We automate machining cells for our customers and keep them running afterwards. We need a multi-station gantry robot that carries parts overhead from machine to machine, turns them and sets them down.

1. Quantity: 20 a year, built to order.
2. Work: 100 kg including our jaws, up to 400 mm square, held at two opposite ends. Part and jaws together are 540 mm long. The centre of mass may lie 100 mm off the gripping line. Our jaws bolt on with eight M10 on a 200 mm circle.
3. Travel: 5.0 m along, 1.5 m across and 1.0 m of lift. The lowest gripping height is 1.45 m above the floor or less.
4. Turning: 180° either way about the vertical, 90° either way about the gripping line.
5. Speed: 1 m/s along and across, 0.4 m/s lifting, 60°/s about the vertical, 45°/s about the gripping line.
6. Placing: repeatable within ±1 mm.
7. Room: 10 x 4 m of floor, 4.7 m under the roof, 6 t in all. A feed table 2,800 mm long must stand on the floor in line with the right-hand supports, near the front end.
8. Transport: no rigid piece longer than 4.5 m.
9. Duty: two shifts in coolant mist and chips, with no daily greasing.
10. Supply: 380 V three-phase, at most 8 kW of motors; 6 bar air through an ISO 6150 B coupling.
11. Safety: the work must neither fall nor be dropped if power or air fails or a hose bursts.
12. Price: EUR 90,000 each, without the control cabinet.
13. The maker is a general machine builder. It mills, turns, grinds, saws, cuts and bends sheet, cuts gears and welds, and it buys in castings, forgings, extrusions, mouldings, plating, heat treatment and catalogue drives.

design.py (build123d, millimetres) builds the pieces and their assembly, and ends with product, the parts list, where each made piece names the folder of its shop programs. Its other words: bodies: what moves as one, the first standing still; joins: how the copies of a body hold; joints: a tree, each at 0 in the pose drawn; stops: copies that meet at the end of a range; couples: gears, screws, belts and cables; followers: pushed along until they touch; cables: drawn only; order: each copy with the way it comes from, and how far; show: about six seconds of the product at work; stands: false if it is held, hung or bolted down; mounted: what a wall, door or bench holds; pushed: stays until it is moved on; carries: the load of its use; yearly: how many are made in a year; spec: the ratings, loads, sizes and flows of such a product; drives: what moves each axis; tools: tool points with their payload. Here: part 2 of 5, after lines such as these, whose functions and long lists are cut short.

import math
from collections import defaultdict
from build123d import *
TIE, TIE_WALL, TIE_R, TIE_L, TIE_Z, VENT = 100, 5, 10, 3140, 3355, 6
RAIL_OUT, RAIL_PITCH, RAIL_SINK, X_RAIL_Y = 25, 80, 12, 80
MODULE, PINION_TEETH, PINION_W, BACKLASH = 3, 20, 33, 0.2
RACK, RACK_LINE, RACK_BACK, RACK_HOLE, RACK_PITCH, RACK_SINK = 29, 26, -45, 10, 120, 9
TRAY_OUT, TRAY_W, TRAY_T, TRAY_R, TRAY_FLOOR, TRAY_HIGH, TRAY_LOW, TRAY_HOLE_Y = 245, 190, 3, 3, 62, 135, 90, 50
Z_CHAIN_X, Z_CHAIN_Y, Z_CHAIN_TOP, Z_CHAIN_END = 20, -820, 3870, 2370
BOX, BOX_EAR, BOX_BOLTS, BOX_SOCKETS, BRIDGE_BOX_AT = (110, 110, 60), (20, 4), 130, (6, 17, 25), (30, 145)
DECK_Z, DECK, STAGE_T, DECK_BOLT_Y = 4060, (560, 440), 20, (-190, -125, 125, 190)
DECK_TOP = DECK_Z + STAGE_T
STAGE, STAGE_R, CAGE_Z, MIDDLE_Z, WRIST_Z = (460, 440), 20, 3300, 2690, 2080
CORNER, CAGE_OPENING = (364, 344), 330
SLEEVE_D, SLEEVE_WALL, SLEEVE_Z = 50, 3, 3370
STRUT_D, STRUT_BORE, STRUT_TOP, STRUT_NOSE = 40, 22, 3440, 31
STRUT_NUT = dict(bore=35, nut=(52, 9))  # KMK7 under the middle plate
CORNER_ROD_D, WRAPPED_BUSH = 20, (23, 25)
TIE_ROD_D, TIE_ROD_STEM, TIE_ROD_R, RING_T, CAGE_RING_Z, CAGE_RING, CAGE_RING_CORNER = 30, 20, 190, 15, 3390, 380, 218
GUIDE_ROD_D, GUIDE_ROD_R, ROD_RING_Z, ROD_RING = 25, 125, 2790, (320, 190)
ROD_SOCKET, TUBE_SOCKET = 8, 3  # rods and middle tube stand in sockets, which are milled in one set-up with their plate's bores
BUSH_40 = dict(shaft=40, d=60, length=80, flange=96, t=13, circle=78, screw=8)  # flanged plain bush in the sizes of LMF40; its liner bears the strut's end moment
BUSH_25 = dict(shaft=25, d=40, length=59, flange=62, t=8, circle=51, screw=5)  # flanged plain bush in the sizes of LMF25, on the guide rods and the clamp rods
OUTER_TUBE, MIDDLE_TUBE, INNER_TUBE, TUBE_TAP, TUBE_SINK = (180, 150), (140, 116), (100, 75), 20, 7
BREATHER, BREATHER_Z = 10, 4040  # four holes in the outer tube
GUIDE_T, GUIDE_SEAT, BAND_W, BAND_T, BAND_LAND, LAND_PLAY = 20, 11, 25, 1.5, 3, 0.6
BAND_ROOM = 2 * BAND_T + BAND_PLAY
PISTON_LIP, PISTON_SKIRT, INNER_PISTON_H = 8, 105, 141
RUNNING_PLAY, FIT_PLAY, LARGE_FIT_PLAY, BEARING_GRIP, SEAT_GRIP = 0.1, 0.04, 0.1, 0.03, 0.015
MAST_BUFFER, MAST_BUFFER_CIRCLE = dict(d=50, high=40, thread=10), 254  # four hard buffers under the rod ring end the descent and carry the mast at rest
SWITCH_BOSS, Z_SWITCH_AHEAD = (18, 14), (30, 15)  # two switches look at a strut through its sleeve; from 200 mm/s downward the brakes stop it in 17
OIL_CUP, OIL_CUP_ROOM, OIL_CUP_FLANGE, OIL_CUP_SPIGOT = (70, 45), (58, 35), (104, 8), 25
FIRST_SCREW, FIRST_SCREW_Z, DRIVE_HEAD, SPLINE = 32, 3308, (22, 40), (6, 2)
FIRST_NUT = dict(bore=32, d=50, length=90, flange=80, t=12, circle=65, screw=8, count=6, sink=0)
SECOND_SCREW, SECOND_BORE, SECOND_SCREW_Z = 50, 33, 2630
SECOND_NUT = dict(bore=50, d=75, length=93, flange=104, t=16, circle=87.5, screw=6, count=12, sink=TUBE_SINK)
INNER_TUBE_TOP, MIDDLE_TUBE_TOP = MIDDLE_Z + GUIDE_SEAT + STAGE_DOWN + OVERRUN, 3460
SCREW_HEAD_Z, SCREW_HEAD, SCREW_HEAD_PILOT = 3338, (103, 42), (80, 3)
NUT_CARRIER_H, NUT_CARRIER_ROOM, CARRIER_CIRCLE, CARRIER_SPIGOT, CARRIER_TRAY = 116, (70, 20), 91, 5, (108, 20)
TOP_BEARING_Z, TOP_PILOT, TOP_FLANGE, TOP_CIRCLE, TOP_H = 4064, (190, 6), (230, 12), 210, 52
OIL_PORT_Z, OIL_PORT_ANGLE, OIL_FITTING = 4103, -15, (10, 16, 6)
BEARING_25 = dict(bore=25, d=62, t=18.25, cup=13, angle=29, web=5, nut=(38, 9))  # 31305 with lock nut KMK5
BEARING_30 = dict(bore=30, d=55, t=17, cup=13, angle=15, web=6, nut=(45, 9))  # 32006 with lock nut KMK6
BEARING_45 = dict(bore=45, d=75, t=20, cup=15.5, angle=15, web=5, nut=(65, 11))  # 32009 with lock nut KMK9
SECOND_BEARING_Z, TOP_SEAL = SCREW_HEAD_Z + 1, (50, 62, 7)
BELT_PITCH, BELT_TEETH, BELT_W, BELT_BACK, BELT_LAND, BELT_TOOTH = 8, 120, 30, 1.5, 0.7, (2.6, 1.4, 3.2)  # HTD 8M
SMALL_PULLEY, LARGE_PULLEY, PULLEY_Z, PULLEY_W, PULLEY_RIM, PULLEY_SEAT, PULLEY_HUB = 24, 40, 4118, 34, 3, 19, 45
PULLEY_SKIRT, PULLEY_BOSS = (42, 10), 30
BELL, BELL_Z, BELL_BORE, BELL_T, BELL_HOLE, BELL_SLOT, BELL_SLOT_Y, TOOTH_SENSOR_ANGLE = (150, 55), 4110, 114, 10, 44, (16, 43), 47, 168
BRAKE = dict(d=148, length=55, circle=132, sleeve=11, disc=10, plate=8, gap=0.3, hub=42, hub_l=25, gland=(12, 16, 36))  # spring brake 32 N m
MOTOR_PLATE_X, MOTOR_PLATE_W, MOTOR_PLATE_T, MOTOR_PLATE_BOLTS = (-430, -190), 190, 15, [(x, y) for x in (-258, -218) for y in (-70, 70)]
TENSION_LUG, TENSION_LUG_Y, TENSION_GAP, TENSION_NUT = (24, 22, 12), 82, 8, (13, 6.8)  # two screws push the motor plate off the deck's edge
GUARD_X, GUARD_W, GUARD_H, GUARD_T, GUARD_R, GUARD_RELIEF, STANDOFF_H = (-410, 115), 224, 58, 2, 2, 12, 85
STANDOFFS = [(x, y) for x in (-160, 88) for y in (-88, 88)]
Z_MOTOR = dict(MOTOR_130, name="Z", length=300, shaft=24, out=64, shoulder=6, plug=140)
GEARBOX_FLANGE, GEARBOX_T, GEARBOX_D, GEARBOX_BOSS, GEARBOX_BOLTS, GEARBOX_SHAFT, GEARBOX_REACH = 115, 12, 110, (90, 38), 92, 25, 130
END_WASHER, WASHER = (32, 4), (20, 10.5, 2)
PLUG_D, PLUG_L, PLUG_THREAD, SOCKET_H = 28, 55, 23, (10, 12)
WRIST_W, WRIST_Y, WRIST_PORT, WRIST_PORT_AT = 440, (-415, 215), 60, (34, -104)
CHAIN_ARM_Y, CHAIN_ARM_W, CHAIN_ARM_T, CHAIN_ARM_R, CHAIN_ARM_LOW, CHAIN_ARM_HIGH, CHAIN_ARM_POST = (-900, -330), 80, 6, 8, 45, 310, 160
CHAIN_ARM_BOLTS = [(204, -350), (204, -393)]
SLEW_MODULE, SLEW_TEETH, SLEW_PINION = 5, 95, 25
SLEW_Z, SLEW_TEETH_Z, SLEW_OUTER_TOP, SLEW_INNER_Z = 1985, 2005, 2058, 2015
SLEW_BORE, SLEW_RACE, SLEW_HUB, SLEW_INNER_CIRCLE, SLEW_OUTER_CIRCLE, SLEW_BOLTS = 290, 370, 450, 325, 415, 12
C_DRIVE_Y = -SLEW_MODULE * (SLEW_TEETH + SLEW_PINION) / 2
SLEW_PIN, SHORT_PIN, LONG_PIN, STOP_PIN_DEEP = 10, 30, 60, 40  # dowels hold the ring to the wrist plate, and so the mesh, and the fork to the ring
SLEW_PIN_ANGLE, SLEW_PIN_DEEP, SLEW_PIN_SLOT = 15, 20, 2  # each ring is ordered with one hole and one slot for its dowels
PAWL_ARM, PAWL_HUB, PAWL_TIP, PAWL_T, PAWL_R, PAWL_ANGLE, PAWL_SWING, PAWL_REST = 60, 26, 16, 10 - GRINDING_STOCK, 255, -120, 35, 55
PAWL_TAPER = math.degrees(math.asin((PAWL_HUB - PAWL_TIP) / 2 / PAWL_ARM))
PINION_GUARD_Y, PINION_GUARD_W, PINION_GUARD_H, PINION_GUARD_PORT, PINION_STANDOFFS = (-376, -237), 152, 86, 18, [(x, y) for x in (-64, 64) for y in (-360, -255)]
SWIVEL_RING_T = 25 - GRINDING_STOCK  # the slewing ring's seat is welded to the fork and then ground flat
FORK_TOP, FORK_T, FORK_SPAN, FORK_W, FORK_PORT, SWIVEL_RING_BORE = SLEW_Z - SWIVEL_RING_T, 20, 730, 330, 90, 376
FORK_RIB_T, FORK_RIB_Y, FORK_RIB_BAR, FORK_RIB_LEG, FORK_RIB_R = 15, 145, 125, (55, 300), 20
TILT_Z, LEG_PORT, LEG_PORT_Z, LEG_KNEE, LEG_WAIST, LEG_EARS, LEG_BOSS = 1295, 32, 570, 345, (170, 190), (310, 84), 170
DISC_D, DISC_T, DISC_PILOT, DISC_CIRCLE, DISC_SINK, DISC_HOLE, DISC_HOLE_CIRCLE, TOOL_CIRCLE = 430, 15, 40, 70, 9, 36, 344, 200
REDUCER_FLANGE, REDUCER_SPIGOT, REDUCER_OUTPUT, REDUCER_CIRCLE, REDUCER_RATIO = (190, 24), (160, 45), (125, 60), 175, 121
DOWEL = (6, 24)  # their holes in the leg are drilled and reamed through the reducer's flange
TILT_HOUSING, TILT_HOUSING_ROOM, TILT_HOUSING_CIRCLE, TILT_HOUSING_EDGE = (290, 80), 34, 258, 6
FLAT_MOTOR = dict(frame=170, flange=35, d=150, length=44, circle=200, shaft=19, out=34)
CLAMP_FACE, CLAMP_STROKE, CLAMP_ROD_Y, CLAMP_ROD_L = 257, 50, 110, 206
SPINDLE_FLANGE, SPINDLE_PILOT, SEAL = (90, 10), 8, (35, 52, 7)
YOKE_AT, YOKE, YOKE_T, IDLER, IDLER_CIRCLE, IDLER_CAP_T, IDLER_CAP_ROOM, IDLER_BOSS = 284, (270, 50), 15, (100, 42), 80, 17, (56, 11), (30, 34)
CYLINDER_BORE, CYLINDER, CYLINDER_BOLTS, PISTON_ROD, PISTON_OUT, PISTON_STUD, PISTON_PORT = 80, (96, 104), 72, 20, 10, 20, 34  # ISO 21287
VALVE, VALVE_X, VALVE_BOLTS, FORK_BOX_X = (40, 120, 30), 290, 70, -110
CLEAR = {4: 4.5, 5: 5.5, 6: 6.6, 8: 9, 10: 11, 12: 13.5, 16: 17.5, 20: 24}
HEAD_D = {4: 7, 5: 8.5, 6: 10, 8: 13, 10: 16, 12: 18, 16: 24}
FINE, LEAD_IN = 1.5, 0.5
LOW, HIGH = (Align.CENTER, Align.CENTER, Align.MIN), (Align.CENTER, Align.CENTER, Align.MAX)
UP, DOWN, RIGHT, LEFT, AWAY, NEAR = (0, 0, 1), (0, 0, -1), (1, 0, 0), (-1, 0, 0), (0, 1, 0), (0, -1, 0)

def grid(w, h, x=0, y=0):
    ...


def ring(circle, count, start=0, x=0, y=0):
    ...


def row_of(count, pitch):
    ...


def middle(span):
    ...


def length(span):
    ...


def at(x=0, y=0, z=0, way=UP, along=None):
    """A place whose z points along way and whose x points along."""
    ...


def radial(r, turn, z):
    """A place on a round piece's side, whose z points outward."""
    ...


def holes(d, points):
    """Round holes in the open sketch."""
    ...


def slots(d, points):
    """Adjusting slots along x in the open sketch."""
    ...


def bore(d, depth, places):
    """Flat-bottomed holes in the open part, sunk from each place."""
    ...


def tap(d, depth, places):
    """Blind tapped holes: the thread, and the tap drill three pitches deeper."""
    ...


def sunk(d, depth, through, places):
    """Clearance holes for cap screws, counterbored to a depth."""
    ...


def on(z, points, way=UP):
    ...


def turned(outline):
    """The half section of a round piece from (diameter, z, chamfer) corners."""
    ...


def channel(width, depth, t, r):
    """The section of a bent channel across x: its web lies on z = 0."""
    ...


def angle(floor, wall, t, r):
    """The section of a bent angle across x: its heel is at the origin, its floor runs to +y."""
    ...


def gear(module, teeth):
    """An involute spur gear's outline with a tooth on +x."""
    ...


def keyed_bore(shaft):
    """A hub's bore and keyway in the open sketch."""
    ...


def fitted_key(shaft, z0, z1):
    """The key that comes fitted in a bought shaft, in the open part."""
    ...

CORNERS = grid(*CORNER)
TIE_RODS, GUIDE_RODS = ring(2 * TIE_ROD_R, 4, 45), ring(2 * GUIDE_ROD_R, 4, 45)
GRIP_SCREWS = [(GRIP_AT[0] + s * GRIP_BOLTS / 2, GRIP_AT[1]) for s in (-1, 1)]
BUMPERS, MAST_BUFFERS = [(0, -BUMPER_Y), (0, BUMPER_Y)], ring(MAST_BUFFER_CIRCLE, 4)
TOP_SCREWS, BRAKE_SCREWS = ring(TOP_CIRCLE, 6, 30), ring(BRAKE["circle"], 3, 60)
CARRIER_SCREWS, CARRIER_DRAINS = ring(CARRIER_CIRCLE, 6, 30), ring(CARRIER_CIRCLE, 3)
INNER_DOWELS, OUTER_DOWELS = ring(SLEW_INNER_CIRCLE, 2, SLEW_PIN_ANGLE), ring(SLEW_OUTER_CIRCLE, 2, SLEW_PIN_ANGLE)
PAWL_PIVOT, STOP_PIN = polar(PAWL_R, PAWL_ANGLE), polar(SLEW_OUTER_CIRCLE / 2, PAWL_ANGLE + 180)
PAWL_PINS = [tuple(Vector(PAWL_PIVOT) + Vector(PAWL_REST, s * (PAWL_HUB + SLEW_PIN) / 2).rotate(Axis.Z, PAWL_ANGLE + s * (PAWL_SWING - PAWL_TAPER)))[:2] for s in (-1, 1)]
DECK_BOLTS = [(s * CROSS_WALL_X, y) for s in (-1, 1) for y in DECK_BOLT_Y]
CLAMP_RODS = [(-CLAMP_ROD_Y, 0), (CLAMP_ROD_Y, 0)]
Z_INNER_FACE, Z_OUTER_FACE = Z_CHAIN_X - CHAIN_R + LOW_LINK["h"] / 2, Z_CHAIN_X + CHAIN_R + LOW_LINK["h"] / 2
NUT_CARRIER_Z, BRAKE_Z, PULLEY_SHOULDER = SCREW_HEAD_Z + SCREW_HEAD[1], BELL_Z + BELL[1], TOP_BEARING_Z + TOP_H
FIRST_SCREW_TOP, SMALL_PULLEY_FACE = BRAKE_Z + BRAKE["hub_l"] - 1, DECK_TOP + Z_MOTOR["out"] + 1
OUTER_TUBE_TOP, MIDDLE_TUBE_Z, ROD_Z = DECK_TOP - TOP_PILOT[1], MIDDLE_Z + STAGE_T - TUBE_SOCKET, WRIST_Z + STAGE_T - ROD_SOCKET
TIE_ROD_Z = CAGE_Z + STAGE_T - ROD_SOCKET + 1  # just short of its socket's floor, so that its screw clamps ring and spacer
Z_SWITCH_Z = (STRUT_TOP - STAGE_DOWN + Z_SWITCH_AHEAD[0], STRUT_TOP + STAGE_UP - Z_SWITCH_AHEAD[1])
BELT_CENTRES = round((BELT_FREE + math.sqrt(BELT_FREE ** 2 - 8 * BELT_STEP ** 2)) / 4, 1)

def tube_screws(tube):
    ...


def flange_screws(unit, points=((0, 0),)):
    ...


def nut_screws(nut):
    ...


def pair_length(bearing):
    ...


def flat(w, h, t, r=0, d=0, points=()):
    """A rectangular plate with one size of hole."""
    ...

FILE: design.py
# ---------------------------------------------------------------- Fixed stage of the mast
def make_deck():
    """The top bearing housing sits in its bore, and the screw cylinder comes up into it from below."""
    with BuildPart() as plate:
        with BuildSketch():
            RectangleRounded(*DECK, STAGE_R)
            Circle(TOP_PILOT[0] / 2, mode=Mode.SUBTRACT)
            holes(8, TOP_SCREWS)
            holes(CLEAR[12], TIE_RODS)
            holes(CLEAR[10], DECK_BOLTS)
            holes(10, MOTOR_PLATE_BOLTS)
            holes(6, STANDOFFS)
            holes(VENT + 1, CORNERS)  # the sleeves breathe, and the struts are greased, here
        extrude(amount=STAGE_T)
        bore(TIE_ROD_D, ROD_SOCKET, on(0, TIE_RODS, DOWN))
    return plate.part


def tube(d, inside, long, edge=LEAD_IN):
    with BuildPart() as piece:
        revolve(turned([(inside, 0, edge), (d, 0, edge), (d, long, edge), (inside, long, edge)]), Axis.Z)
    return piece.part


def make_strut_sleeve():
    with BuildPart() as sleeve:
        with BuildSketch():
            Circle(SLEEVE_D / 2)
            Circle(SLEEVE_D / 2 - SLEEVE_WALL, mode=Mode.SUBTRACT)
        extrude(amount=DECK_Z - SLEEVE_Z)
    return sleeve.part


def switch_ports():
    return [at(0, SLEEVE_D / 2, z - SLEEVE_Z, AWAY) for z in Z_SWITCH_Z]


def make_switch_sleeve():
    with BuildPart() as sleeve:
        add(make_strut_sleeve())
        bore(SWITCH_BOSS[0], SLEEVE_D / 2, switch_ports())
    return sleeve.part


def make_switch_boss():
    d, long = SWITCH_BOSS[0] - RUNNING_PLAY, SWITCH_BOSS[1]
    with BuildPart() as boss:
        revolve(turned([(12, 0), (d, 0, LEAD_IN), (d, long, LEAD_IN), (12, long)]), Axis.Z)
    return boss.part


def mast_tube(size, long):
    with BuildPart() as piece:
        add(tube(*size, long))
        tap(6, TUBE_TAP, on(long, tube_screws(size)) + on(0, tube_screws(size), DOWN))
    return piece.part


def breathers():
    return [radial(OUTER_TUBE[0] / 2, 45 + 90 * k, BREATHER_Z - CAGE_Z) for k in range(4)]


def make_outer_tube():
    with BuildPart() as piece:
        add(mast_tube(OUTER_TUBE, OUTER_TUBE_TOP - CAGE_Z))
        bore(BREATHER, length(OUTER_TUBE[::-1]), breathers())
    return piece.part


def band_groove(land, floor, top):
    """The groove for a guide band, upward to the last land before top."""
    return [(land, top - BAND_LAND - BAND_W), (floor, top - BAND_LAND - BAND_W), (floor, top - BAND_LAND), (land, top - BAND_LAND)]


def tube_guide(sits_in, runs_on, stepped=False):
    """It is spigoted into a tube's lower end, and carries the band that the next tube runs in. Its screws' heads lie in counterbores, or on a turned step."""
    flange, spigot, inside, heads = sits_in[0] + 2, sits_in[1] - LARGE_FIT_PLAY, runs_on[0] + LAND_PLAY, TUBE_SINK - GUIDE_T
    hub = middle(sits_in) - HEAD_D[6] - 2
    underside = [(hub, -GUIDE_T, LEAD_IN), (hub, heads), (flange, heads, LEAD_IN)] if stepped else [(flange, -GUIDE_T, LEAD_IN)]
    with BuildPart() as guide:
        revolve(turned([(inside, -GUIDE_T, LEAD_IN), *underside, (flange, 0), (spigot, 0), (spigot, GUIDE_SEAT, LEAD_IN), (inside, GUIDE_SEAT, LEAD_IN),
                        *band_groove(inside, runs_on[0] + BAND_ROOM, GUIDE_SEAT)[::-1]]), Axis.Z)
        sunk(6, TUBE_SINK, GUIDE_T, on(-GUIDE_T, tube_screws(sits_in), DOWN))
    return guide.part


def make_outer_guide():
    return tube_guide(OUTER_TUBE, MIDDLE_TUBE, stepped=True)


def rod(d, long, thread, ends=2, socket=False):
    """A guide rod, tapped in one or both ends; its lower end may be turned to fit a socket."""
    foot = [(d - FIT_PLAY, 0, 1), (d - FIT_PLAY, ROD_SOCKET + 1), (d, ROD_SOCKET + 2)] if socket else [(d, 0, 1)]
    with BuildPart() as piece:
        revolve(turned([(0, 0), *foot, (d, long, 1), (0, long)]), Axis.Z)
        tap(thread, 2.5 * thread, [at(way=DOWN), at(z=long)][:ends])
    return piece.part


def make_tie_rod():
    """Its head fits a socket in the deck; its stem passes through ring and spacer into a socket in the cage plate."""
    d, stem, shoulder, long = TIE_ROD_D, TIE_ROD_STEM - FIT_PLAY, CAGE_RING_Z + RING_T - TIE_ROD_Z, DECK_Z + ROD_SOCKET - TIE_ROD_Z
    with BuildPart() as piece:
        revolve(turned([(0, 0), (stem, 0, 1), (stem, shoulder), (d, shoulder), (d, long - ROD_SOCKET - 2), (d - FIT_PLAY, long - ROD_SOCKET - 1), (d - FIT_PLAY, long, 1), (0, long)]), Axis.Z)
        tap(12, 30, [at(way=DOWN), at(z=long)])
    return piece.part


def make_cage_spacer():
    return tube(TIE_ROD_D, TIE_ROD_STEM + 1, CAGE_RING_Z - CAGE_Z - STAGE_T)


def make_cage_ring():
    with BuildPart() as plate:
        with BuildSketch():
            Rectangle(CAGE_RING, CAGE_RING)
            Rectangle(2 * CAGE_RING_CORNER, 2 * CAGE_RING_CORNER, rotation=45, mode=Mode.INTERSECT)
            Circle(CAGE_OPENING / 2, mode=Mode.SUBTRACT)
            holes(TIE_ROD_STEM + 1, TIE_RODS)
        extrude(amount=RING_T)
    return plate.part


def make_cage_plate():
    with BuildPart() as plate:
        with BuildSketch():
            RectangleRounded(*STAGE, STAGE_R)
            Circle(CAGE_OPENING / 2, mode=Mode.SUBTRACT)
            holes(BUSH_40["d"], CORNERS)
            holes(BUSH_40["screw"], flange_screws(BUSH_40, CORNERS))
            holes(CLEAR[12], TIE_RODS)
            holes(6, BUMPERS)
        extrude(amount=STAGE_T)
        bore(TIE_ROD_STEM, ROD_SOCKET, on(STAGE_T, TIE_RODS))
    return plate.part


def bearing_bore(bearing, z0, z1, first):
    """The inside of a housing for a back-to-back pair, from z1 down to z0; the pair begins at first."""
    d, shoulder, web = bearing["d"] - BEARING_GRIP, bearing["d"] - 6, first + bearing["t"]
    return [(d, z1, LEAD_IN), (d, web + bearing["web"]), (shoulder, web + bearing["web"]), (shoulder, web), (d, web), (d, z0, LEAD_IN)]


def oil_port():
    return radial(BELL[0] / 2, OIL_PORT_ANGLE, OIL_PORT_Z - TOP_BEARING_Z)


def make_top_bearing_housing():
    """Turned to one axis: the spigot for the outer tube, the pilot for the deck, the spigot for the brake bell, and the bearing seats."""
    (flange, t), head, seat, bell = TOP_FLANGE, OUTER_TUBE_TOP - TOP_BEARING_Z, DECK_TOP - TOP_BEARING_Z, BELL_Z - TOP_BEARING_Z
    spigot, pilot, nose = OUTER_TUBE[1] - FIT_PLAY, TOP_PILOT[0] - LARGE_FIT_PLAY, BELL_BORE - LARGE_FIT_PLAY
    with BuildPart() as housing:
        revolve(turned([(spigot, 0, LEAD_IN), (spigot, head), (pilot, head, LEAD_IN), (pilot, seat), (flange, seat), (flange, seat + t, LEAD_IN), (BELL[0], seat + t), (BELL[0], bell, LEAD_IN),
                        (nose, bell), (nose, TOP_H, LEAD_IN), *bearing_bore(BEARING_25, 0, TOP_H, 0)]), Axis.Z)
        bore(CLEAR[8], t, on(seat + t, TOP_SCREWS))
        bore(CLEAR[6], seat + t - head, on(seat + t, tube_screws(OUTER_TUBE)))
        tap(6, 14, on(bell, BRAKE_SCREWS))
        bore(6, OIL_FITTING[2] + 2, [oil_port()])  # oil comes in over the upper bearing, and runs down through both nuts into the cup
        bore(5, BELL[0] / 2, [oil_port()])
    return housing.part


def tooth_sensor_port():
    return radial(BELL[0] / 2, TOOTH_SENSOR_ANGLE, PULLEY_Z + PULLEY_W / 2 - BELL_Z)


def make_brake_bell():
    """It straddles the belt and carries the brake, whose disc rubs on its top."""
    (d, h), (wide, high) = BELL, BELL_SLOT
    with BuildPart() as bell:
        revolve(turned([(BELL_BORE, 0, LEAD_IN), (d, 0, LEAD_IN), (d, h, LEAD_IN), (BELL_HOLE, h, LEAD_IN), (BELL_HOLE, h - BELL_T), (BELL_BORE, h - BELL_T)]), Axis.Z)
        with Locations(*[(-d / 4, s * BELL_SLOT_Y) for s in (-1, 1)]):
            Box(d / 2, wide, high, align=LOW, mode=Mode.SUBTRACT)
        bore(CLEAR[6], h, on(h, BRAKE_SCREWS))
        bore(12, d / 2, [tooth_sensor_port()])
    return bell.part


def make_motor_plate():
    with BuildPart() as plate:
        with BuildSketch():
            with Locations((middle(MOTOR_PLATE_X), 0)):
                RectangleRounded(length(MOTOR_PLATE_X), MOTOR_PLATE_W, 12)
            holes(Z_MOTOR["spigot"] + 1, [(-BELT_CENTRES, 0)])
            holes(Z_MOTOR["screw"], flange_screws(Z_MOTOR, [(-BELT_CENTRES, 0)]))
            slots(CLEAR[10], MOTOR_PLATE_BOLTS)
        extrude(amount=MOTOR_PLATE_T)
    return plate.part


def make_tension_lug():
    """Its screw lies level with the middle of the deck."""
    return flat(*TENSION_LUG, 0, 8, [(0, (TENSION_LUG[1] - STAGE_T) / 2)])


def make_belt_guard():
    """A shallow lid with four folded sides and open corners; it is drawn lying on its top."""
    long, relief = length(GUARD_X), GUARD_RELIEF
    with BuildPart() as guard:
        extrude(channel(GUARD_W, GUARD_H, GUARD_T, GUARD_R), amount=(long - relief) / 2, both=True)
        extrude(channel(long, GUARD_H, GUARD_T, GUARD_R).rotate(Axis.Z, 90), amount=(GUARD_W - relief) / 2, both=True)
        bore(CLEAR[6], GUARD_T, on(GUARD_T, [(x - middle(GUARD_X), y) for x, y in STANDOFFS]))
        bore(BELL[0] + 4, GUARD_T, [at(-middle(GUARD_X), 0, GUARD_T)])
    return guard.part


# ---------------------------------------------------------------- Middle stage
def make_nut_carrier():
    """It hangs from the first nut, closes the middle tube and carries the screw head below. Its top is the outer piston, and a tray that gathers the oil."""
    d, (room, high), (pilot, deep), (tray, sunken), top = SCREW_HEAD[0], NUT_CARRIER_ROOM, SCREW_HEAD_PILOT, CARRIER_TRAY, NUT_CARRIER_H
    seat, spigot, land, floor = MIDDLE_TUBE_TOP - NUT_CARRIER_Z, MIDDLE_TUBE[1] - FIT_PLAY, OUTER_TUBE[1] - LAND_PLAY, top - sunken
    with BuildPart() as carrier:
        revolve(turned([(pilot, 0, LEAD_IN), (d, 0, LEAD_IN), (d, seat - CARRIER_SPIGOT), (spigot, seat - CARRIER_SPIGOT, LEAD_IN), (spigot, seat), (land, seat), *band_groove(land, OUTER_TUBE[1] - BAND_ROOM, top),
                        (land, top, LEAD_IN), (tray, top, LEAD_IN), (tray, floor), (FIRST_NUT["d"], floor, LEAD_IN), (FIRST_NUT["d"], high), (room, high), (room, deep + 0.5), (pilot, deep + 0.5)]), Axis.Z)
        tap(FIRST_NUT["screw"], 20, on(floor, nut_screws(FIRST_NUT)))
        bore(CLEAR[6], floor, on(floor, CARRIER_SCREWS + CARRIER_DRAINS))
        sunk(6, TUBE_SINK, top - seat, on(top, tube_screws(MIDDLE_TUBE)))
    return carrier.part


def make_screw_head():
    (d, h), (pilot, high) = SCREW_HEAD, SCREW_HEAD_PILOT
    with BuildPart() as head:
        revolve(turned([(d, 0, LEAD_IN), (d, h, LEAD_IN), (pilot - FIT_PLAY, h), (pilot - FIT_PLAY, h + high, LEAD_IN), *bearing_bore(BEARING_45, 0, h + high, SECOND_BEARING_Z - SCREW_HEAD_Z)]), Axis.Z)
        tap(6, 16, on(h, CARRIER_SCREWS))
        bore(CLEAR[6], h, on(h, CARRIER_DRAINS))  # for oil and air
    return head.part


def make_middle_tube():
    return mast_tube(MIDDLE_TUBE, MIDDLE_TUBE_TOP - MIDDLE_TUBE_Z)


def make_middle_plate():
    with BuildPart() as plate:
        with BuildSketch():
            RectangleRounded(*STAGE, STAGE_R)
            Circle(MIDDLE_TUBE[1] / 2, mode=Mode.SUBTRACT)
            holes(CLEAR[6], tube_screws(MIDDLE_TUBE))
            holes(STRUT_NUT["bore"], CORNERS)
            holes(BUSH_25["d"], GUIDE_RODS)
            holes(BUSH_25["screw"], flange_screws(BUSH_25, GUIDE_RODS))
            holes(6, BUMPERS)
            holes(MAST_BUFFER["thread"], MAST_BUFFERS)
        extrude(amount=STAGE_T)
        bore(MIDDLE_TUBE[0] + FIT_PLAY, TUBE_SOCKET, [at(z=STAGE_T)])
    return plate.part


def make_middle_guide():
    return tube_guide(MIDDLE_TUBE, INNER_TUBE)

def make_strut():
    """A hollow guide shaft. Its shoulder lies on z = 0, with a pilot for the middle plate, a relief and the thread for its nut below."""
    top, (seat, deep), d, neck = STRUT_TOP - MIDDLE_Z - STAGE_T, WRAPPED_BUSH, STRUT_NUT["bore"], 3 - STAGE_T
    with BuildPart() as strut:
        revolve(turned([(seat, -STRUT_NOSE, LEAD_IN), (d - FIT_PLAY, -STRUT_NOSE, 1), (d - FIT_PLAY, -STAGE_T), (d - 2 * FINE, -STAGE_T), (d - 2 * FINE, neck), (d - FIT_PLAY, neck), (d - FIT_PLAY, 0),
                        (STRUT_D, 0), (STRUT_D, top, 1), (STRUT_BORE, top), (STRUT_BORE, deep - STRUT_NOSE), (seat, deep - STRUT_NOSE)]), Axis.Z)
    return strut.part


# ---------------------------------------------------------------- Last stage
def make_inner_tube():
    return mast_tube(INNER_TUBE, INNER_TUBE_TOP - WRIST_Z - STAGE_T)


def make_inner_piston():
    """Its lip is clamped under the second nut, whose body centres it on the tube; its skirt passes round the screw head as the stage rises."""
    land, high = MIDDLE_TUBE[1] - LAND_PLAY, INNER_PISTON_H
    with BuildPart() as piston:
        revolve(turned([(SECOND_NUT["d"], 0, LEAD_IN), (land, 0, LEAD_IN), *band_groove(land, MIDDLE_TUBE[1] - BAND_ROOM, high), (land, high, LEAD_IN),
                        (PISTON_SKIRT, high, LEAD_IN), (PISTON_SKIRT, PISTON_LIP), (SECOND_NUT["d"], PISTON_LIP)]), Axis.Z)
        bore(CLEAR[6], PISTON_LIP, on(PISTON_LIP, nut_screws(SECOND_NUT)))
    return piston.part


def make_oil_cup():
    """Its spigot centres the inner tube on the wrist plate. It takes the second screw's tip as the stage rises, and the spent oil, which a screw lets out."""
    (d, deep), (room, floor), (flange, t), spigot = OIL_CUP, OIL_CUP_ROOM, OIL_CUP_FLANGE, INNER_TUBE[1] - FIT_PLAY
    with BuildPart() as cup:
        revolve(turned([(0, -deep), (d, -deep, 1), (d, -t), (flange, -t, LEAD_IN), (flange, 0), (spigot, 0), (spigot, OIL_CUP_SPIGOT, LEAD_IN), (room, OIL_CUP_SPIGOT, 1), (room, -floor), (0, -floor)]), Axis.Z)
        bore(8, deep - floor, [at(z=-floor)])
        bore(CLEAR[6], t, on(0, tube_screws(INNER_TUBE)))
    return cup.part


def make_guide_rod():
    return rod(GUIDE_ROD_D, ROD_RING_Z - ROD_Z, 10, socket=True)


def make_corner_rod():
    return rod(CORNER_ROD_D, ROD_RING_Z - ROD_Z, 10, 1, socket=True)


def make_rod_ring():
    with BuildPart() as plate:
        with BuildSketch():
            Circle(ROD_RING[0] / 2)
            Circle(ROD_RING[1] / 2, mode=Mode.SUBTRACT)
            holes(CLEAR[10], GUIDE_RODS)
        extrude(amount=RING_T)
    return plate.part


def make_wrist_plate():
    with BuildPart() as plate:
        with BuildSketch():
            with Locations((0, middle(WRIST_Y))):
                RectangleRounded(WRIST_W, length(WRIST_Y), STAGE_R)
            Circle(INNER_TUBE[1] / 2, mode=Mode.SUBTRACT)
            holes(WRIST_PORT, [WRIST_PORT_AT])
            holes(6, PINION_STANDOFFS)
            holes(5, GRIP_SCREWS)
            holes(CLEAR[6], tube_screws(INNER_TUBE))
            holes(CLEAR[10], GUIDE_RODS + CORNERS)
            holes(CLEAR[12], ring(SLEW_INNER_CIRCLE, SLEW_BOLTS))
            holes(GEARBOX_BOSS[0], [(0, C_DRIVE_Y)])
            holes(8, grid(GEARBOX_BOLTS, GEARBOX_BOLTS, 0, C_DRIVE_Y) + CHAIN_ARM_BOLTS + [PAWL_PIVOT])
            holes(SLEW_PIN, INNER_DOWELS + PAWL_PINS)
        extrude(amount=STAGE_T)
        bore(GUIDE_ROD_D, ROD_SOCKET, on(STAGE_T, GUIDE_RODS))
        bore(CORNER_ROD_D, ROD_SOCKET, on(STAGE_T, CORNERS))
    return plate.part


def make_stop_pawl():
    """Its pivot is at the origin; nose and tail are alike, and taper from the hub."""
    with BuildPart() as pawl:
        with BuildSketch():
            with BuildLine():
                hub = CenterArc((0, 0), PAWL_HUB / 2, 90 - PAWL_TAPER, 2 * PAWL_TAPER)
                tail = CenterArc((PAWL_ARM, 0), PAWL_TIP / 2, PAWL_TAPER - 90, 180 - 2 * PAWL_TAPER)
                nose = CenterArc((-PAWL_ARM, 0), PAWL_TIP / 2, PAWL_TAPER + 90, 180 - 2 * PAWL_TAPER)
                mirror([Line(tail @ 1, hub @ 0), hub, Line(hub @ 1, nose @ 0)], Plane.XZ)
            make_face()
            Circle(SLEW_PIN / 2, mode=Mode.SUBTRACT)
        extrude(amount=PAWL_T)
    return pawl.part


def make_pinion_guard():
    """A tray with three folded sides; +x, its open side, faces the slewing ring."""
    long, relief = length(PINION_GUARD_Y), GUARD_RELIEF / 2
    with BuildPart() as guard:
        extrude(channel(PINION_GUARD_W, PINION_GUARD_H, GUARD_T, GUARD_R).moved(Pos(relief, 0)), amount=long - relief)
        extrude(angle(long, PINION_GUARD_H, GUARD_T, GUARD_R).rotate(Axis.Z, -90), amount=PINION_GUARD_W / 2 - relief, both=True)
        bore(CLEAR[6], GUARD_T, on(GUARD_T, [(y - PINION_GUARD_Y[0], x) for x, y in PINION_STANDOFFS]))
        bore(PINION_GUARD_PORT, GUARD_T, [at(C_DRIVE_Y - PINION_GUARD_Y[0], 0, GUARD_T)])  # for the pinion's screw
    return guard.part


def chain_arm_wall():
    """The upright leg of the chain arm as (along, height) corners, from its outer end."""
    return [(0, CHAIN_ARM_HIGH), (CHAIN_ARM_POST, CHAIN_ARM_HIGH), (CHAIN_ARM_POST, CHAIN_ARM_LOW), (length(CHAIN_ARM_Y), CHAIN_ARM_LOW)]


def make_chain_arm():
    """It runs along -x from its outer end at the origin."""
    with BuildPart() as arm:
        extrude(angle(CHAIN_ARM_W, CHAIN_ARM_HIGH, CHAIN_ARM_T, CHAIN_ARM_R), amount=-length(CHAIN_ARM_Y))
        with BuildSketch(Plane.XZ):
            Polygon((0, 0), *[(-x, z) for x, z in chain_arm_wall()], (-length(CHAIN_ARM_Y), 0), align=None)
        extrude(amount=CHAIN_ARM_W, both=True, mode=Mode.INTERSECT)
        bore(CLEAR[8], CHAIN_ARM_T, on(CHAIN_ARM_T, [(CHAIN_ARM_Y[0] - y, x - Z_OUTER_FACE) for x, y in CHAIN_ARM_BOLTS]))
        bore(CLEAR[6], CHAIN_ARM_T, [at(CHAIN_ARM_Y[0] - Z_CHAIN_Y + s * TRAY_HOLE_Y, 0, Z_CHAIN_END - WRIST_Z - STAGE_T, NEAR) for s in (-1, 1)])
    return arm.part


# ---------------------------------------------------------------- Fork
def make_swivel_ring():
    with BuildPart() as plate:
        with BuildSketch():
            Circle(SLEW_HUB / 2)
            Circle(SWIVEL_RING_BORE / 2, mode=Mode.SUBTRACT)
            holes(CLEAR[12], ring(SLEW_OUTER_CIRCLE, SLEW_BOLTS))
            holes(CLEAR[SLEW_PIN], OUTER_DOWELS)
        extrude(amount=SWIVEL_RING_T)
    return plate.part


def make_fork_top():
    with BuildPart() as plate:
        with BuildSketch():
            Rectangle(FORK_SPAN, FORK_W)
            Circle(SLEW_HUB / 2)
            Circle(FORK_PORT / 2, mode=Mode.SUBTRACT)
            holes(CLEAR[12], ring(SLEW_OUTER_CIRCLE, SLEW_BOLTS))
            holes(SLEW_PIN, OUTER_DOWELS)
            holes(5, [(VALVE_X, y) for y in row_of(2, VALVE_BOLTS)] + [(FORK_BOX_X, y) for y in row_of(2, BOX_BOLTS)])
        extrude(amount=FORK_T)
    return plate.part


def make_fork_rib():
    leg, drop = FORK_RIB_LEG
    with BuildPart() as plate:
        with BuildSketch():
            with Locations((0, -drop / 2)):
                Rectangle(FORK_SPAN, drop)
            with Locations((0, -drop)):
                RectangleRounded(FORK_SPAN - 2 * leg, 2 * (drop - FORK_RIB_BAR), FORK_RIB_R, mode=Mode.SUBTRACT)
        extrude(amount=FORK_RIB_T)
    return plate.part


def make_drive_leg():
    high = FORK_TOP - TILT_Z
    with BuildPart() as plate:
        with BuildSketch():
            with Locations((0, high / 2)):
                Rectangle(FORK_W, high)
            Circle(FORK_W / 2)
            Circle((REDUCER_SPIGOT[0] + 1) / 2, mode=Mode.SUBTRACT)
            holes(DOWEL[0], ring(REDUCER_CIRCLE, 2))
            holes(8, ring(REDUCER_CIRCLE, 8, 22.5) + ring(TILT_HOUSING_CIRCLE, 6))
            holes(LEG_PORT, [(0, LEG_PORT_Z)])
        extrude(amount=FORK_T)
    return plate.part


def make_clamp_leg():
    half = [(LEG_WAIST[0] / 2, 0), (LEG_WAIST[0] / 2, LEG_WAIST[1]), (FORK_W / 2, LEG_KNEE), (FORK_W / 2, FORK_TOP - TILT_Z)]
    with BuildPart() as plate:
        with BuildSketch():
            Polygon(*half, *[(-x, y) for x, y in half[::-1]], align=None)
            Circle(LEG_BOSS / 2)
            SlotOverall(*LEG_EARS)
            Circle(PISTON_PORT / 2, mode=Mode.SUBTRACT)
            holes(8, grid(CYLINDER_BOLTS, CYLINDER_BOLTS))
            holes(BUSH_25["d"], CLAMP_RODS)
            holes(BUSH_25["screw"], flange_screws(BUSH_25, CLAMP_RODS))
            holes(LEG_PORT, [(0, LEG_PORT_Z)])
        extrude(amount=FORK_T)
    return plate.part


def make_tilt_housing():
    (d, h), room, inside = TILT_HOUSING, REDUCER_FLANGE[0] + RUNNING_PLAY, FLAT_MOTOR["d"] + FIT_PLAY
    with BuildPart() as housing:
        revolve(turned([(room, 0, 1), (d, 0, 1), (d, h, TILT_HOUSING_EDGE), (inside, h, 1), (inside, TILT_HOUSING_ROOM), (room, TILT_HOUSING_ROOM)]), Axis.Z)
        bore(CLEAR[8], h, on(h, ring(TILT_HOUSING_CIRCLE, 6)))
        tap(8, 24, on(h, flange_screws(FLAT_MOTOR)))
    return housing.part


def make_disc():
    """Its clamping face is on top."""
    with BuildPart() as disc:
        with BuildSketch():
            Circle(DISC_D / 2)
            Circle(DISC_PILOT / 2, mode=Mode.SUBTRACT)
            holes(DISC_HOLE, ring(DISC_HOLE_CIRCLE, 8, 22.5))
            holes(10, ring(TOOL_CIRCLE, 8))  # for the tool's jaws: eight M10 on a 200 circle
            holes(CLEAR[8], ring(DISC_CIRCLE, 6))
        extrude(amount=DISC_T)
        bore(15, DISC_SINK, on(DISC_T, ring(DISC_CIRCLE, 6)))
    return disc.part


def spindle_stations():
    """Along the idler spindle from the disc's back: first bearing, thread, end."""
    first = YOKE_AT + YOKE_T + 1 - CLAMP_FACE - DISC_T
    return first, first + pair_length(BEARING_30), first + pair_length(BEARING_30) + BEARING_30["nut"][1] + 1


def make_idler_spindle():
    (flange, t), d, (first, thread, end) = SPINDLE_FLANGE, BEARING_30["bore"], spindle_stations()
    pilot, relief = DISC_PILOT - FIT_PLAY, d - 2 * FINE
    with BuildPart() as spindle:
        revolve(turned([(0, -SPINDLE_PILOT), (pilot, -SPINDLE_PILOT, LEAD_IN), (pilot, 0), (flange, 0), (flange, t, LEAD_IN), (SEAL[0], t), (SEAL[0], first, LEAD_IN), (d + BEARING_GRIP, first),
                        (d + BEARING_GRIP, thread - 3), (relief, thread - 3), (relief, thread), (d, thread), (d, end, 1), (0, end)]), Axis.Z)
        bore(8, t, on(t, ring(DISC_CIRCLE, 6)))
    return spindle.part


def make_clamp_yoke():
    with BuildPart() as plate:
        with BuildSketch():
            SlotOverall(*YOKE)
            Circle(IDLER[0] / 2)
            Circle(SEAL[1] / 2, mode=Mode.SUBTRACT)
            holes(6, ring(IDLER_CIRCLE, 4, 45))
            holes(CLEAR[10], CLAMP_RODS)
        extrude(amount=YOKE_T)
    return plate.part


def make_idler_housing():
    d, h = IDLER
    with BuildPart() as housing:
        revolve(turned([(d, 0, LEAD_IN), (d, h, LEAD_IN), *bearing_bore(BEARING_30, 0, h, 1)]), Axis.Z)
        bore(CLEAR[6], h, on(h, ring(IDLER_CIRCLE, 4, 45)))
    return housing.part


def make_idler_cap():
    d, (room, deep), (boss, top) = IDLER[0], IDLER_CAP_ROOM, IDLER_BOSS
    with BuildPart() as cap:
        revolve(turned([(room, 0, LEAD_IN), (d, 0, LEAD_IN), (d, IDLER_CAP_T, LEAD_IN), (boss, IDLER_CAP_T), (boss, top, LEAD_IN), (0, top), (0, deep), (room, deep)]), Axis.Z)
        bore(16, top, [at(z=top)])
        bore(CLEAR[6], IDLER_CAP_T, on(IDLER_CAP_T, ring(IDLER_CIRCLE, 4, 45)))
    return cap.part


def make_clamp_rod():
    return rod(BUSH_25["shaft"], CLAMP_ROD_L, 10, 1)


# ---------------------------------------------------------------- Bought: guides, racks and gears
def rail_section(rail, play):
    w, n, h = rail["w"] / 2 + play, rail["waist"] / 2 + play, rail["h"]
    half = [(w, -play), (w, h * 0.45), (n, h * 0.58), (n, h * 0.68), (w, h * 0.8), (w, h + play)]
    with BuildSketch(Plane.YZ) as section:
        Polygon(*half, *[(-y, z) for y, z in half[::-1]], align=None)
    return section.sketch


def make_rail(rail):
    seats = on(rail["h"], [(x, 0) for x in row_of(rail["holes"], RAIL_PITCH)])
    with BuildPart() as bar:
        extrude(rail_section(rail, 0), amount=rail["length"] / 2, both=True)
        with Locations(*seats):
            CounterBoreHole(CLEAR[8] / 2, 7, RAIL_SINK, rail["h"])
    return bar.part


def make_guide_block(rail):
    high = rail["top"] - rail["gap"]
    with BuildPart() as block:
        with Locations((0, 0, rail["gap"])):
            Box(rail["steel"], rail["block_w"], high, align=LOW)
            Box(rail["block_l"], rail["block_w"] - 2, high - 2, align=LOW)  # end caps and wipers
        extrude(rail_section(rail, 0.05), amount=rail["block_l"], both=True, mode=Mode.SUBTRACT)
        bore(8, rail["deep"], on(rail["top"], grid(rail["bolts"], rail["bolts"])))
    return block.part


def make_rack(rack):
    """It lies along x with its back on y = 0 and a gap at x = 0; the teeth point to -y."""
    step, slope = math.pi * MODULE, math.tan(math.radians(20))
    half, tip, root = step / 4 - BACKLASH / 4, -RACK_LINE - MODULE, -RACK_LINE + 1.25 * MODULE
    tooth = [(-half - 1.25 * MODULE * slope, root), (-half + MODULE * slope, tip), (half - MODULE * slope, tip), (half + 1.25 * MODULE * slope, root)]
    edge = [(x + u, y) for x in row_of(rack["teeth"], step) for u, y in tooth]
    with BuildPart() as bar:
        extrude(Face(Wire.make_polygon([*edge, (edge[-1][0], 0), (edge[0][0], 0)])), amount=RACK, dir=UP)
        with Locations(*on(RACK, [(x, -RACK_HOLE) for x in row_of(rack["holes"], RACK_PITCH)])):
            CounterBoreHole(CLEAR[8] / 2, 7, RACK_SINK, RACK)
    return bar.part


def make_pinion(module, teeth, width):
    with BuildPart() as pinion:
        with BuildSketch():
            add(gear(module, teeth))
            keyed_bore(GEARBOX_SHAFT)
        extrude(amount=width)
    return pinion.part


def make_plain_bush(bush):
    """The flange's seat lies on z = 0 and the body points up."""
    d, inside, top = bush["d"] - FIT_PLAY / 2, bush["shaft"] + FIT_PLAY, bush["length"] - bush["t"]
    with BuildPart() as body:
        revolve(turned([(inside, -bush["t"], 1), (bush["flange"], -bush["t"], LEAD_IN), (bush["flange"], 0), (d, 0), (d, top, 1), (inside, top, 1)]), Axis.Z)
        seats = on(-bush["t"], flange_screws(bush), DOWN)
        bore(CLEAR[bush["screw"]], bush["t"], seats)
        bore(HEAD_D[bush["screw"]] + 0.6, bush["screw"], seats)
    return body.part


def make_wrapped_bush():
    return tube(WRAPPED_BUSH[0], CORNER_ROD_D + 0.05, WRAPPED_BUSH[1], 0.3)


def make_guide_band(d):
    """d is its outside."""
    return tube(d, d - 2 * BAND_T, BAND_W, 0.3)


def raceway(bearing):
    """Diameters of the cup's raceway at its back and at its front."""
    front = bearing["d"] - 3
    return front - 2 * bearing["cup"] * math.tan(math.radians(bearing["angle"])), front


def make_bearing_cup(bearing):
    back, front = raceway(bearing)
    with BuildPart() as cup:
        revolve(turned([(back, 0), (bearing["d"], 0, LEAD_IN), (bearing["d"], bearing["cup"]), (front, bearing["cup"])]), Axis.Z)
    return cup.part


def make_bearing_cone(bearing):
    """Inner ring, with its rollers and cage as one band."""
    (back, front), d, t = raceway(bearing), bearing["bore"], bearing["t"]
    wide = lambda z: back + (front - back) * z / bearing["cup"] - 0.08
    with BuildPart() as cone:
        revolve(turned([(d, 0), (d + 5, 0), (d + 5, 1), (wide(1), 1), (wide(bearing["cup"]), bearing["cup"]), (d + 10, t - 2), (d + 10, t), (d, t, LEAD_IN)]), Axis.Z)
    return cone.part


def make_lock_nut(bearing):
    d, h = bearing["nut"]
    with BuildPart() as nut:
        revolve(turned([(bearing["bore"], 0), (d, 0, 2), (d, h, LEAD_IN), (bearing["bore"], h)]), Axis.Z)
        with PolarLocations(d / 2, 4):
            Box(4, 5, h, align=LOW, mode=Mode.SUBTRACT)
    return nut.part


def make_shaft_seal(shaft, d, h):
    with BuildPart() as seal:
        revolve(turned([(shaft + 2, 0), (d, 0), (d, h, LEAD_IN), (d - 3, h), (d - 3, 2), (shaft + 5, 2), (shaft + 5, h - 1), (shaft, h - 1), (shaft, h - 3)]), Axis.Z)
    return seal.part


def slew_race(d, way):
    """The ball track as a ridge on the inner ring."""
    z = (SLEW_INNER_Z + SLEW_OUTER_TOP) / 2 - SLEW_Z
    return [(d, z - 10), (d + 20, z), (d, z + 10)][::way]


def dowel_seats(first, second):
    """In the open sketch: a hole, and a slot in line with it that takes up the error in the dowels' spacing."""
    d = SLEW_PIN + FIT_PLAY / 2
    with Locations(first):
        Circle(d / 2)
    with Locations(second):
        SlotCenterToCenter(SLEW_PIN_SLOT, d, rotation=SLEW_PIN_ANGLE)


def make_slewing_outer_ring():
    high = SLEW_OUTER_TOP - SLEW_Z
    with BuildPart() as outer:
        revolve(turned([(SLEW_RACE + RUNNING_PLAY, 0), (SLEW_HUB, 0, 1), (SLEW_HUB, high), (SLEW_RACE + RUNNING_PLAY, high), *slew_race(SLEW_RACE + RUNNING_PLAY, -1)]), Axis.Z)
        with BuildSketch(Plane.XY.offset(SLEW_TEETH_Z - SLEW_Z)):
            add(gear(SLEW_MODULE, SLEW_TEETH), rotation=-90 + 180 / SLEW_TEETH)
            Circle(SLEW_HUB / 2 - 5, mode=Mode.SUBTRACT)
        extrude(amount=SLEW_OUTER_TOP - SLEW_TEETH_Z)
        bore(12, 28, on(0, ring(SLEW_OUTER_CIRCLE, SLEW_BOLTS), DOWN))
        with BuildSketch():
            dowel_seats(*OUTER_DOWELS)
        extrude(amount=SLEW_PIN_DEEP, mode=Mode.SUBTRACT)
        bore(SLEW_PIN, STOP_PIN_DEEP, on(high, [STOP_PIN]))
    return outer.part


def make_slewing_inner_ring():
    low, high = SLEW_INNER_Z - SLEW_Z, WRIST_Z - SLEW_Z
    with BuildPart() as inner:
        revolve(turned([(SLEW_BORE, low, 1), (SLEW_RACE, low), *slew_race(SLEW_RACE, 1), (SLEW_RACE, high, 1), (SLEW_BORE, high, 1)]), Axis.Z)
        bore(12, 28, on(high, ring(SLEW_INNER_CIRCLE, SLEW_BOLTS)))
        with BuildSketch(Plane.XY.offset(high)):
            dowel_seats(*INNER_DOWELS)
        extrude(amount=-SLEW_PIN_DEEP, mode=Mode.SUBTRACT)
    return inner.part


# ---------------------------------------------------------------- Bought: ball screws and belt
def bearing_seat(bearing):
    """A ground seat for a pair of cones, from the shoulder at z = 0 up to the lock nut's thread."""
    d, end = bearing["bore"], pair_length(bearing) - 2
    return [(d + SEAT_GRIP, 0), (d + SEAT_GRIP, end), (d, end + 1)]


def make_first_screw():
    """Its bearing shoulder lies on z = 0. The whole ball track hangs below, and under that the seat of the drive head."""
    long, d, (tip, tip_l), seat, top = TOP_BEARING_Z - FIRST_SCREW_Z, BEARING_25["bore"], DRIVE_HEAD, PULLEY_SHOULDER - TOP_BEARING_Z, FIRST_SCREW_TOP - TOP_BEARING_Z
    with BuildPart() as screw:
        revolve(turned([(0, -long), (tip, -long, LEAD_IN), (tip, tip_l - long), (FIRST_SCREW, tip_l - long), (FIRST_SCREW, 0), *bearing_seat(BEARING_25), (d, seat), (PULLEY_SEAT, seat), (PULLEY_SEAT, top, LEAD_IN), (0, top)]), Axis.Z)
        fitted_key(PULLEY_SEAT, seat + 3, top - 3)
        bore(8, 20, [at(z=top)])
    return screw.part


def spline(play):
    """The bore of the second screw with its four keyways, as a sketch."""
    with BuildSketch() as section:
        Circle((SECOND_BORE - play) / 2)
        for turn in 0, 90:
            Rectangle(SECOND_BORE + 2 * SPLINE[1] - 2 * play, SPLINE[0] - play, rotation=turn)
    return section.sketch


def make_drive_head():
    """It comes pinned on the first screw's tip, below the ball track, and slides in the second screw."""
    with BuildPart() as head:
        extrude(spline(RUNNING_PLAY), amount=DRIVE_HEAD[1])
        bore(*DRIVE_HEAD, [at(z=DRIVE_HEAD[1])])
    return head.part


def make_second_screw():
    """Hollow; the keyways lie in its bore, 3 under the root of its ball track."""
    long, d, top = SECOND_BEARING_Z - SECOND_SCREW_Z, BEARING_45["bore"], pair_length(BEARING_45) + BEARING_45["nut"][1] + 1
    with BuildPart() as screw:
        revolve(turned([(0, -long), (SECOND_SCREW, -long, 1), (SECOND_SCREW, 0), *bearing_seat(BEARING_45), (d, top, LEAD_IN), (0, top)]), Axis.Z)
        extrude(spline(0), amount=long, both=True, mode=Mode.SUBTRACT)
    return screw.part


def make_ball_nut(nut):
    """The flange's seat lies on z = 0 and the body hangs below. It has no wipers, so that the oil runs through."""
    d, inside, low = nut["d"] - FIT_PLAY / 2, nut["bore"] + RUNNING_PLAY, nut["t"] - nut["length"]
    with BuildPart() as body:
        revolve(turned([(inside, low), (d, low, 1), (d, 0), (nut["flange"], 0), (nut["flange"], nut["t"], LEAD_IN), (inside, nut["t"])]), Axis.Z)
        bore(CLEAR[nut["screw"]], nut["t"], on(nut["t"], nut_screws(nut)))
        if nut["sink"]:
            bore(HEAD_D[nut["screw"]] + 1, nut["sink"], on(nut["t"], nut_screws(nut)))
    return body.part


def brake_gland():
    _, long, z = BRAKE["gland"]
    return at(0, BRAKE["d"] / 2 + long, z, AWAY)


def make_brake_body():
    """Coil body and armature plate. It stands on z = 0 on three sleeves, with its gland toward +y."""
    d, top, inside, plate = BRAKE["d"], BRAKE["length"], BRAKE["hub"] + 1, BRAKE["disc"] + BRAKE["gap"]
    with BuildPart() as body:
        revolve(turned([(inside, plate), (d - 1, plate), (d - 1, plate + BRAKE["plate"]), (d, plate + BRAKE["plate"]), (d, top, 1.5), (inside, top, 1)]), Axis.Z)
        with Locations(*BRAKE_SCREWS):
            Cylinder(BRAKE["sleeve"] / 2, plate, align=LOW)
        with Locations(brake_gland()):
            Cylinder(BRAKE["gland"][0] / 2, BRAKE["gland"][1] + 1, align=HIGH)
        bore(CLEAR[6], top, on(top, BRAKE_SCREWS))
    return body.part


def make_brake_rotor():
    """Friction disc and keyed hub, as they stand when the brake is lifted."""
    with BuildPart() as rotor:
        with Locations((0, 0, BRAKE["gap"] / 2)):
            Cylinder((BRAKE["circle"] - BRAKE["sleeve"]) / 2 - 1, BRAKE["disc"], align=LOW)
        Cylinder(BRAKE["hub"] / 2, BRAKE["hub_l"], align=LOW)
        extrude(hub_room(PULLEY_SEAT), amount=BRAKE["hub_l"], mode=Mode.SUBTRACT)
    return rotor.part


def belt_point(s, out):
    """The point s along the belt's pitch line, clockwise from the top of the large pulley at the origin, and out beyond that line."""
    r1, r2 = (n * BELT_PITCH / math.tau for n in (LARGE_PULLEY, SMALL_PULLEY))
    a = math.asin((r1 - r2) / BELT_CENTRES)
    run, wrap = BELT_CENTRES * math.cos(a), r2 * (math.pi - 2 * a)
    if s < run:
        return (r1 + out) * math.sin(a) + s * math.cos(a), (r1 + out) * math.cos(a) - s * math.sin(a)
    if s < run + wrap:
        t = math.pi / 2 - a - (s - run) / r2
        return BELT_CENTRES + (r2 + out) * math.cos(t), (r2 + out) * math.sin(t)
    if s < 2 * run + wrap:
        s -= run + wrap
        return BELT_CENTRES + (r2 + out) * math.sin(a) - s * math.cos(a), -(r2 + out) * math.cos(a) - s * math.sin(a)
    t = a - math.pi / 2 - (s - 2 * run - wrap) / r1
    return (r1 + out) * math.cos(t), (r1 + out) * math.sin(t)


def make_belt():
    root, tip, deep = BELT_TOOTH
    tooth = [(-root, -BELT_LAND), (-tip, -BELT_LAND - deep), (tip, -BELT_LAND - deep), (root, -BELT_LAND)]
    with BuildPart() as belt:
        with BuildSketch():
            Polygon(*[belt_point((k + 0.5) * BELT_PITCH / 2, BELT_BACK) for k in range(2 * BELT_TEETH)][::-1], align=None)
            Polygon(*[belt_point((k + 0.5) * BELT_PITCH + u, out) for k in range(BELT_TEETH) for u, out in tooth][::-1], align=None, mode=Mode.SUBTRACT)
        extrude(amount=BELT_W / 2, both=True)
    return belt.part


def pulley_radius(teeth):
    return teeth * BELT_PITCH / math.tau - BELT_LAND - 0.05


def pulley_teeth(teeth, centre, wrapped):
    """A pulley's outline as a sketch, with a gap where the belt's tooth number wrapped lies on it."""
    r, (root, tip, deep), (x, y) = pulley_radius(teeth), BELT_TOOTH, belt_point((wrapped + 0.5) * BELT_PITCH, 0)
    with BuildSketch() as outline:
        Circle(r)
        with PolarLocations(r, teeth, math.degrees(math.atan2(y, x - centre))):
            Polygon((1, root + 0.6), (-deep - 0.2, tip + 0.1), (-deep - 0.2, -tip - 0.1), (1, -root - 0.6), align=None, mode=Mode.SUBTRACT)
    return outline.sketch


def make_large_pulley():
    """Its skirt covers the lock nut and runs in the seal; the brake's hub stands on its boss."""
    room, skirt = PULLEY_SKIRT
    with BuildPart() as pulley:
        extrude(pulley_teeth(LARGE_PULLEY, 0, BELT_TEETH - 10), amount=PULLEY_W)
        Cylinder(PULLEY_BOSS / 2, BRAKE_Z - PULLEY_Z, align=LOW)
        Cylinder(TOP_SEAL[0] / 2, skirt, align=HIGH)
        bore(room, skirt, [at(z=PULLEY_SHOULDER - PULLEY_Z)])
        extrude(hub_room(PULLEY_SEAT), amount=BRAKE_Z - PULLEY_Z, both=True, mode=Mode.SUBTRACT)
    return pulley.part


def make_small_pulley():
    """Its rims guide the belt."""
    top = PULLEY_W + PULLEY_RIM
    with BuildPart() as pulley:
        extrude(pulley_teeth(SMALL_PULLEY, BELT_CENTRES, 50), amount=PULLEY_W)
        with Locations((0, 0, -PULLEY_RIM), (0, 0, PULLEY_W)):
            Cylinder(pulley_radius(SMALL_PULLEY) + 4, PULLEY_RIM, align=LOW)
        Cylinder(PULLEY_HUB / 2, PULLEY_Z - DECK_TOP - Z_MOTOR["shoulder"], align=HIGH)
        bore(END_WASHER[0] + 2, PULLEY_Z + top - SMALL_PULLEY_FACE, [at(z=top)])
        extrude(hub_room(Z_MOTOR["shaft"]), amount=top, both=True, mode=Mode.SUBTRACT)
    return pulley.part


# ---------------------------------------------------------------- Bought: motors and gearboxes
def motor_socket(place):
    """An M23 hybrid socket in the open part."""
    with Locations(place):
        Box(PLUG_D + 2, PLUG_D + 2, 2 * SOCKET_H[0])
        Cylinder(PLUG_THREAD / 2, sum(SOCKET_H), align=LOW)


def rotor_outline(motor, play):
    """Shaft, magnet core, brake disc and encoder shaft, from the flange backward."""
    d, long = motor["shaft"] + 6 + play, motor["length"]
    core, brake, gap = motor["frame"] * 0.5 + 10 * play, motor["frame"] * 0.6 + 10 * play, 5 * play
    return [(d, -25 + gap), (core, -25 + gap), (core, 80 - long - gap), (d, 80 - long - gap), (d, 60 - long + gap), (brake, 60 - long + gap), (brake, 54 - long - gap),
            (10 + play, 54 - long - gap), (10 + play, 15 - long - gap), (0, 15 - long - gap)]

def make_motor_case(motor):
    """The flange's face lies on z = 0, the body behind it, the socket toward +x."""
    frame, long = motor["frame"], motor["length"]
    with BuildPart() as case:
        with BuildSketch():
            RectangleRounded(frame, frame, frame / 12)
            holes(CLEAR[motor["screw"]], flange_screws(motor))
        extrude(amount=-motor["flange"])
        with BuildSketch():
            RegularPolygon(frame / 2 - 1, 8, major_radius=False, rotation=22.5)
        extrude(amount=35 - long)
        Cylinder(frame * 0.4, long, align=HIGH)  # encoder cover
        Cylinder(motor["spigot"] / 2 - FIT_PLAY / 2, 3, align=LOW)
        motor_socket(at(frame / 2 - 1, 0, -motor["plug"], RIGHT))
        revolve(turned([(0, 3), (motor["shaft"] + 6 + RUNNING_PLAY, 3), *rotor_outline(motor, RUNNING_PLAY)]), Axis.Z, mode=Mode.SUBTRACT)
    return case.part


def make_motor_rotor(motor):
    d, shoulder, out = motor["shaft"], motor["shoulder"], motor["out"]
    with BuildPart() as rotor:
        revolve(turned([(0, out), (d, out, LEAD_IN), (d, shoulder), (d + 6, shoulder), *rotor_outline(motor, 0)]), Axis.Z)
        fitted_key(d, shoulder + 3, out - 3)
        if motor is Z_MOTOR:
            bore(8, 20, [at(z=out)])
    return rotor.part


def output_outline(box, play):
    """A gearbox's output shaft inside the case, with its planet carrier."""
    gap, top = 5 * play, box["high"] + 15
    return [(35 + play, 15 - gap), (84 + 10 * play, 15 - gap), (84 + 10 * play, 40 + gap), (24 + play, 40 + gap), (24 + play, top + gap), (0, top + gap)]


def input_outline(box, play):
    """Its input shaft with the hub for the motor, along the input axis from the output axis."""
    gap, hub, end = 5 * play, GEARBOX_REACH - box["motor"]["out"] - 8, GEARBOX_REACH - box["motor"]["shoulder"] - 1
    return [(0, 13 - 20 * play), (20 + play, 13 - 20 * play), (20 + play, 40 - gap), (50 + 10 * play, 40 - gap), (50 + 10 * play, 55 + gap), (25 + play, 55 + gap), (25 + play, hub - gap),
            (44 + 10 * play, hub - gap), (44 + 10 * play, end + 100 * play), (0, end + 100 * play)]


def input_axis(box):
    return at(0, 0, box["high"], RIGHT, UP)


def make_gearbox_case(box):
    """The flange's seat lies on z = 0, the output points down and the motor sits toward +x."""
    motor, (boss, deep) = box["motor"], GEARBOX_BOSS
    with BuildPart() as case:
        with BuildSketch():
            RectangleRounded(GEARBOX_FLANGE, GEARBOX_FLANGE, 8)
            holes(CLEAR[8], grid(GEARBOX_BOLTS, GEARBOX_BOLTS))
        extrude(amount=GEARBOX_T)
        Cylinder(GEARBOX_D / 2, box["high"] + GEARBOX_D / 2, align=LOW)
        fillet(case.edges().sort_by(Axis.Z)[-1], 12)
        Cylinder(boss / 2 - FIT_PLAY / 2, deep, align=HIGH)
        with Locations(input_axis(box)):
            Cylinder(38, GEARBOX_REACH, align=LOW)
        face = input_axis(box) * Pos(0, 0, GEARBOX_REACH)
        with BuildSketch(Plane(face)):
            RectangleRounded(motor["frame"] + 4, motor["frame"] + 4, 8)
        extrude(amount=-40)
        bore(motor["spigot"], 4, [face])
        bore(motor["screw"], 20, [face * Pos(x, y) for x, y in flange_screws(motor)])
        revolve(turned([(0, -deep), (35 + RUNNING_PLAY, -deep), *output_outline(box, RUNNING_PLAY)]), Axis.Z, mode=Mode.SUBTRACT)
        revolve(turned(input_outline(box, RUNNING_PLAY)).moved(input_axis(box)), Axis((0, 0, box["high"]), RIGHT), mode=Mode.SUBTRACT)
    return case.part


def make_gearbox_output(box):
    end, shoulder = 1 - box["drop"], box["seat"] - box["drop"]
    with BuildPart() as shaft:
        revolve(turned([(0, end), (GEARBOX_SHAFT, end, LEAD_IN), (GEARBOX_SHAFT, shoulder), (35, shoulder), *output_outline(box, 0)]), Axis.Z)
        fitted_key(GEARBOX_SHAFT, end + 2, shoulder - 2)
        bore(8, 20, [at(z=end, way=DOWN)])
    return shaft.part


def hub_room(shaft):
    """The keyed bore of an input hub, as a sketch."""
    with BuildSketch() as wall:
        Circle(shaft)
        keyed_bore(shaft)
    with BuildSketch() as room:
        Circle(shaft * 0.9)
        add(wall.sketch, mode=Mode.SUBTRACT)
    return room.sketch


def make_gearbox_input(box):
    with BuildPart() as shaft:
        revolve(turned(input_outline(box, 0)), Axis.Z)
        extrude(hub_room(box["motor"]["shaft"]).moved(Pos(0, 0, GEARBOX_REACH)), amount=-box["motor"]["out"] - 1, mode=Mode.SUBTRACT)
    return shaft.part


def make_reducer_case():
    """The cycloidal reducer's flange seats on z = 0; its output points down."""
    (flange, t), (spigot, deep) = REDUCER_FLANGE, REDUCER_SPIGOT
    spigot, inside = spigot - FIT_PLAY / 2, REDUCER_OUTPUT[0] + RUNNING_PLAY
    with BuildPart() as case:
        revolve(turned([(inside, -deep), (spigot, -deep, 1), (spigot, 0), (flange, 0), (flange, t, 1), (40 + RUNNING_PLAY, t), (40 + RUNNING_PLAY, 14), (inside, 14), (inside, -9.9), (inside + 16, -9.9), (inside + 16, -30.1), (inside, -30.1)]), Axis.Z)
        bore(CLEAR[8], t, on(t, ring(REDUCER_CIRCLE, 8, 22.5)))
        bore(DOWEL[0] + FIT_PLAY / 2, t, on(t, ring(REDUCER_CIRCLE, 2)))
    return case.part


def make_reducer_output():
    d, face = REDUCER_OUTPUT
    pilot = DISC_PILOT - FIT_PLAY
    with BuildPart() as output:
        revolve(turned([(0, -face - SPINDLE_PILOT), (pilot, -face - SPINDLE_PILOT, LEAD_IN), (pilot, -face), (d, -face, 1), (d, -30), (d + 16, -30), (d + 16, -10), (d, -10), (d, 4), (41, 4), (41, -21), (0, -21)]), Axis.Z)
        bore(8, 16, on(-face, ring(DISC_CIRCLE, 6), DOWN))
    return output.part
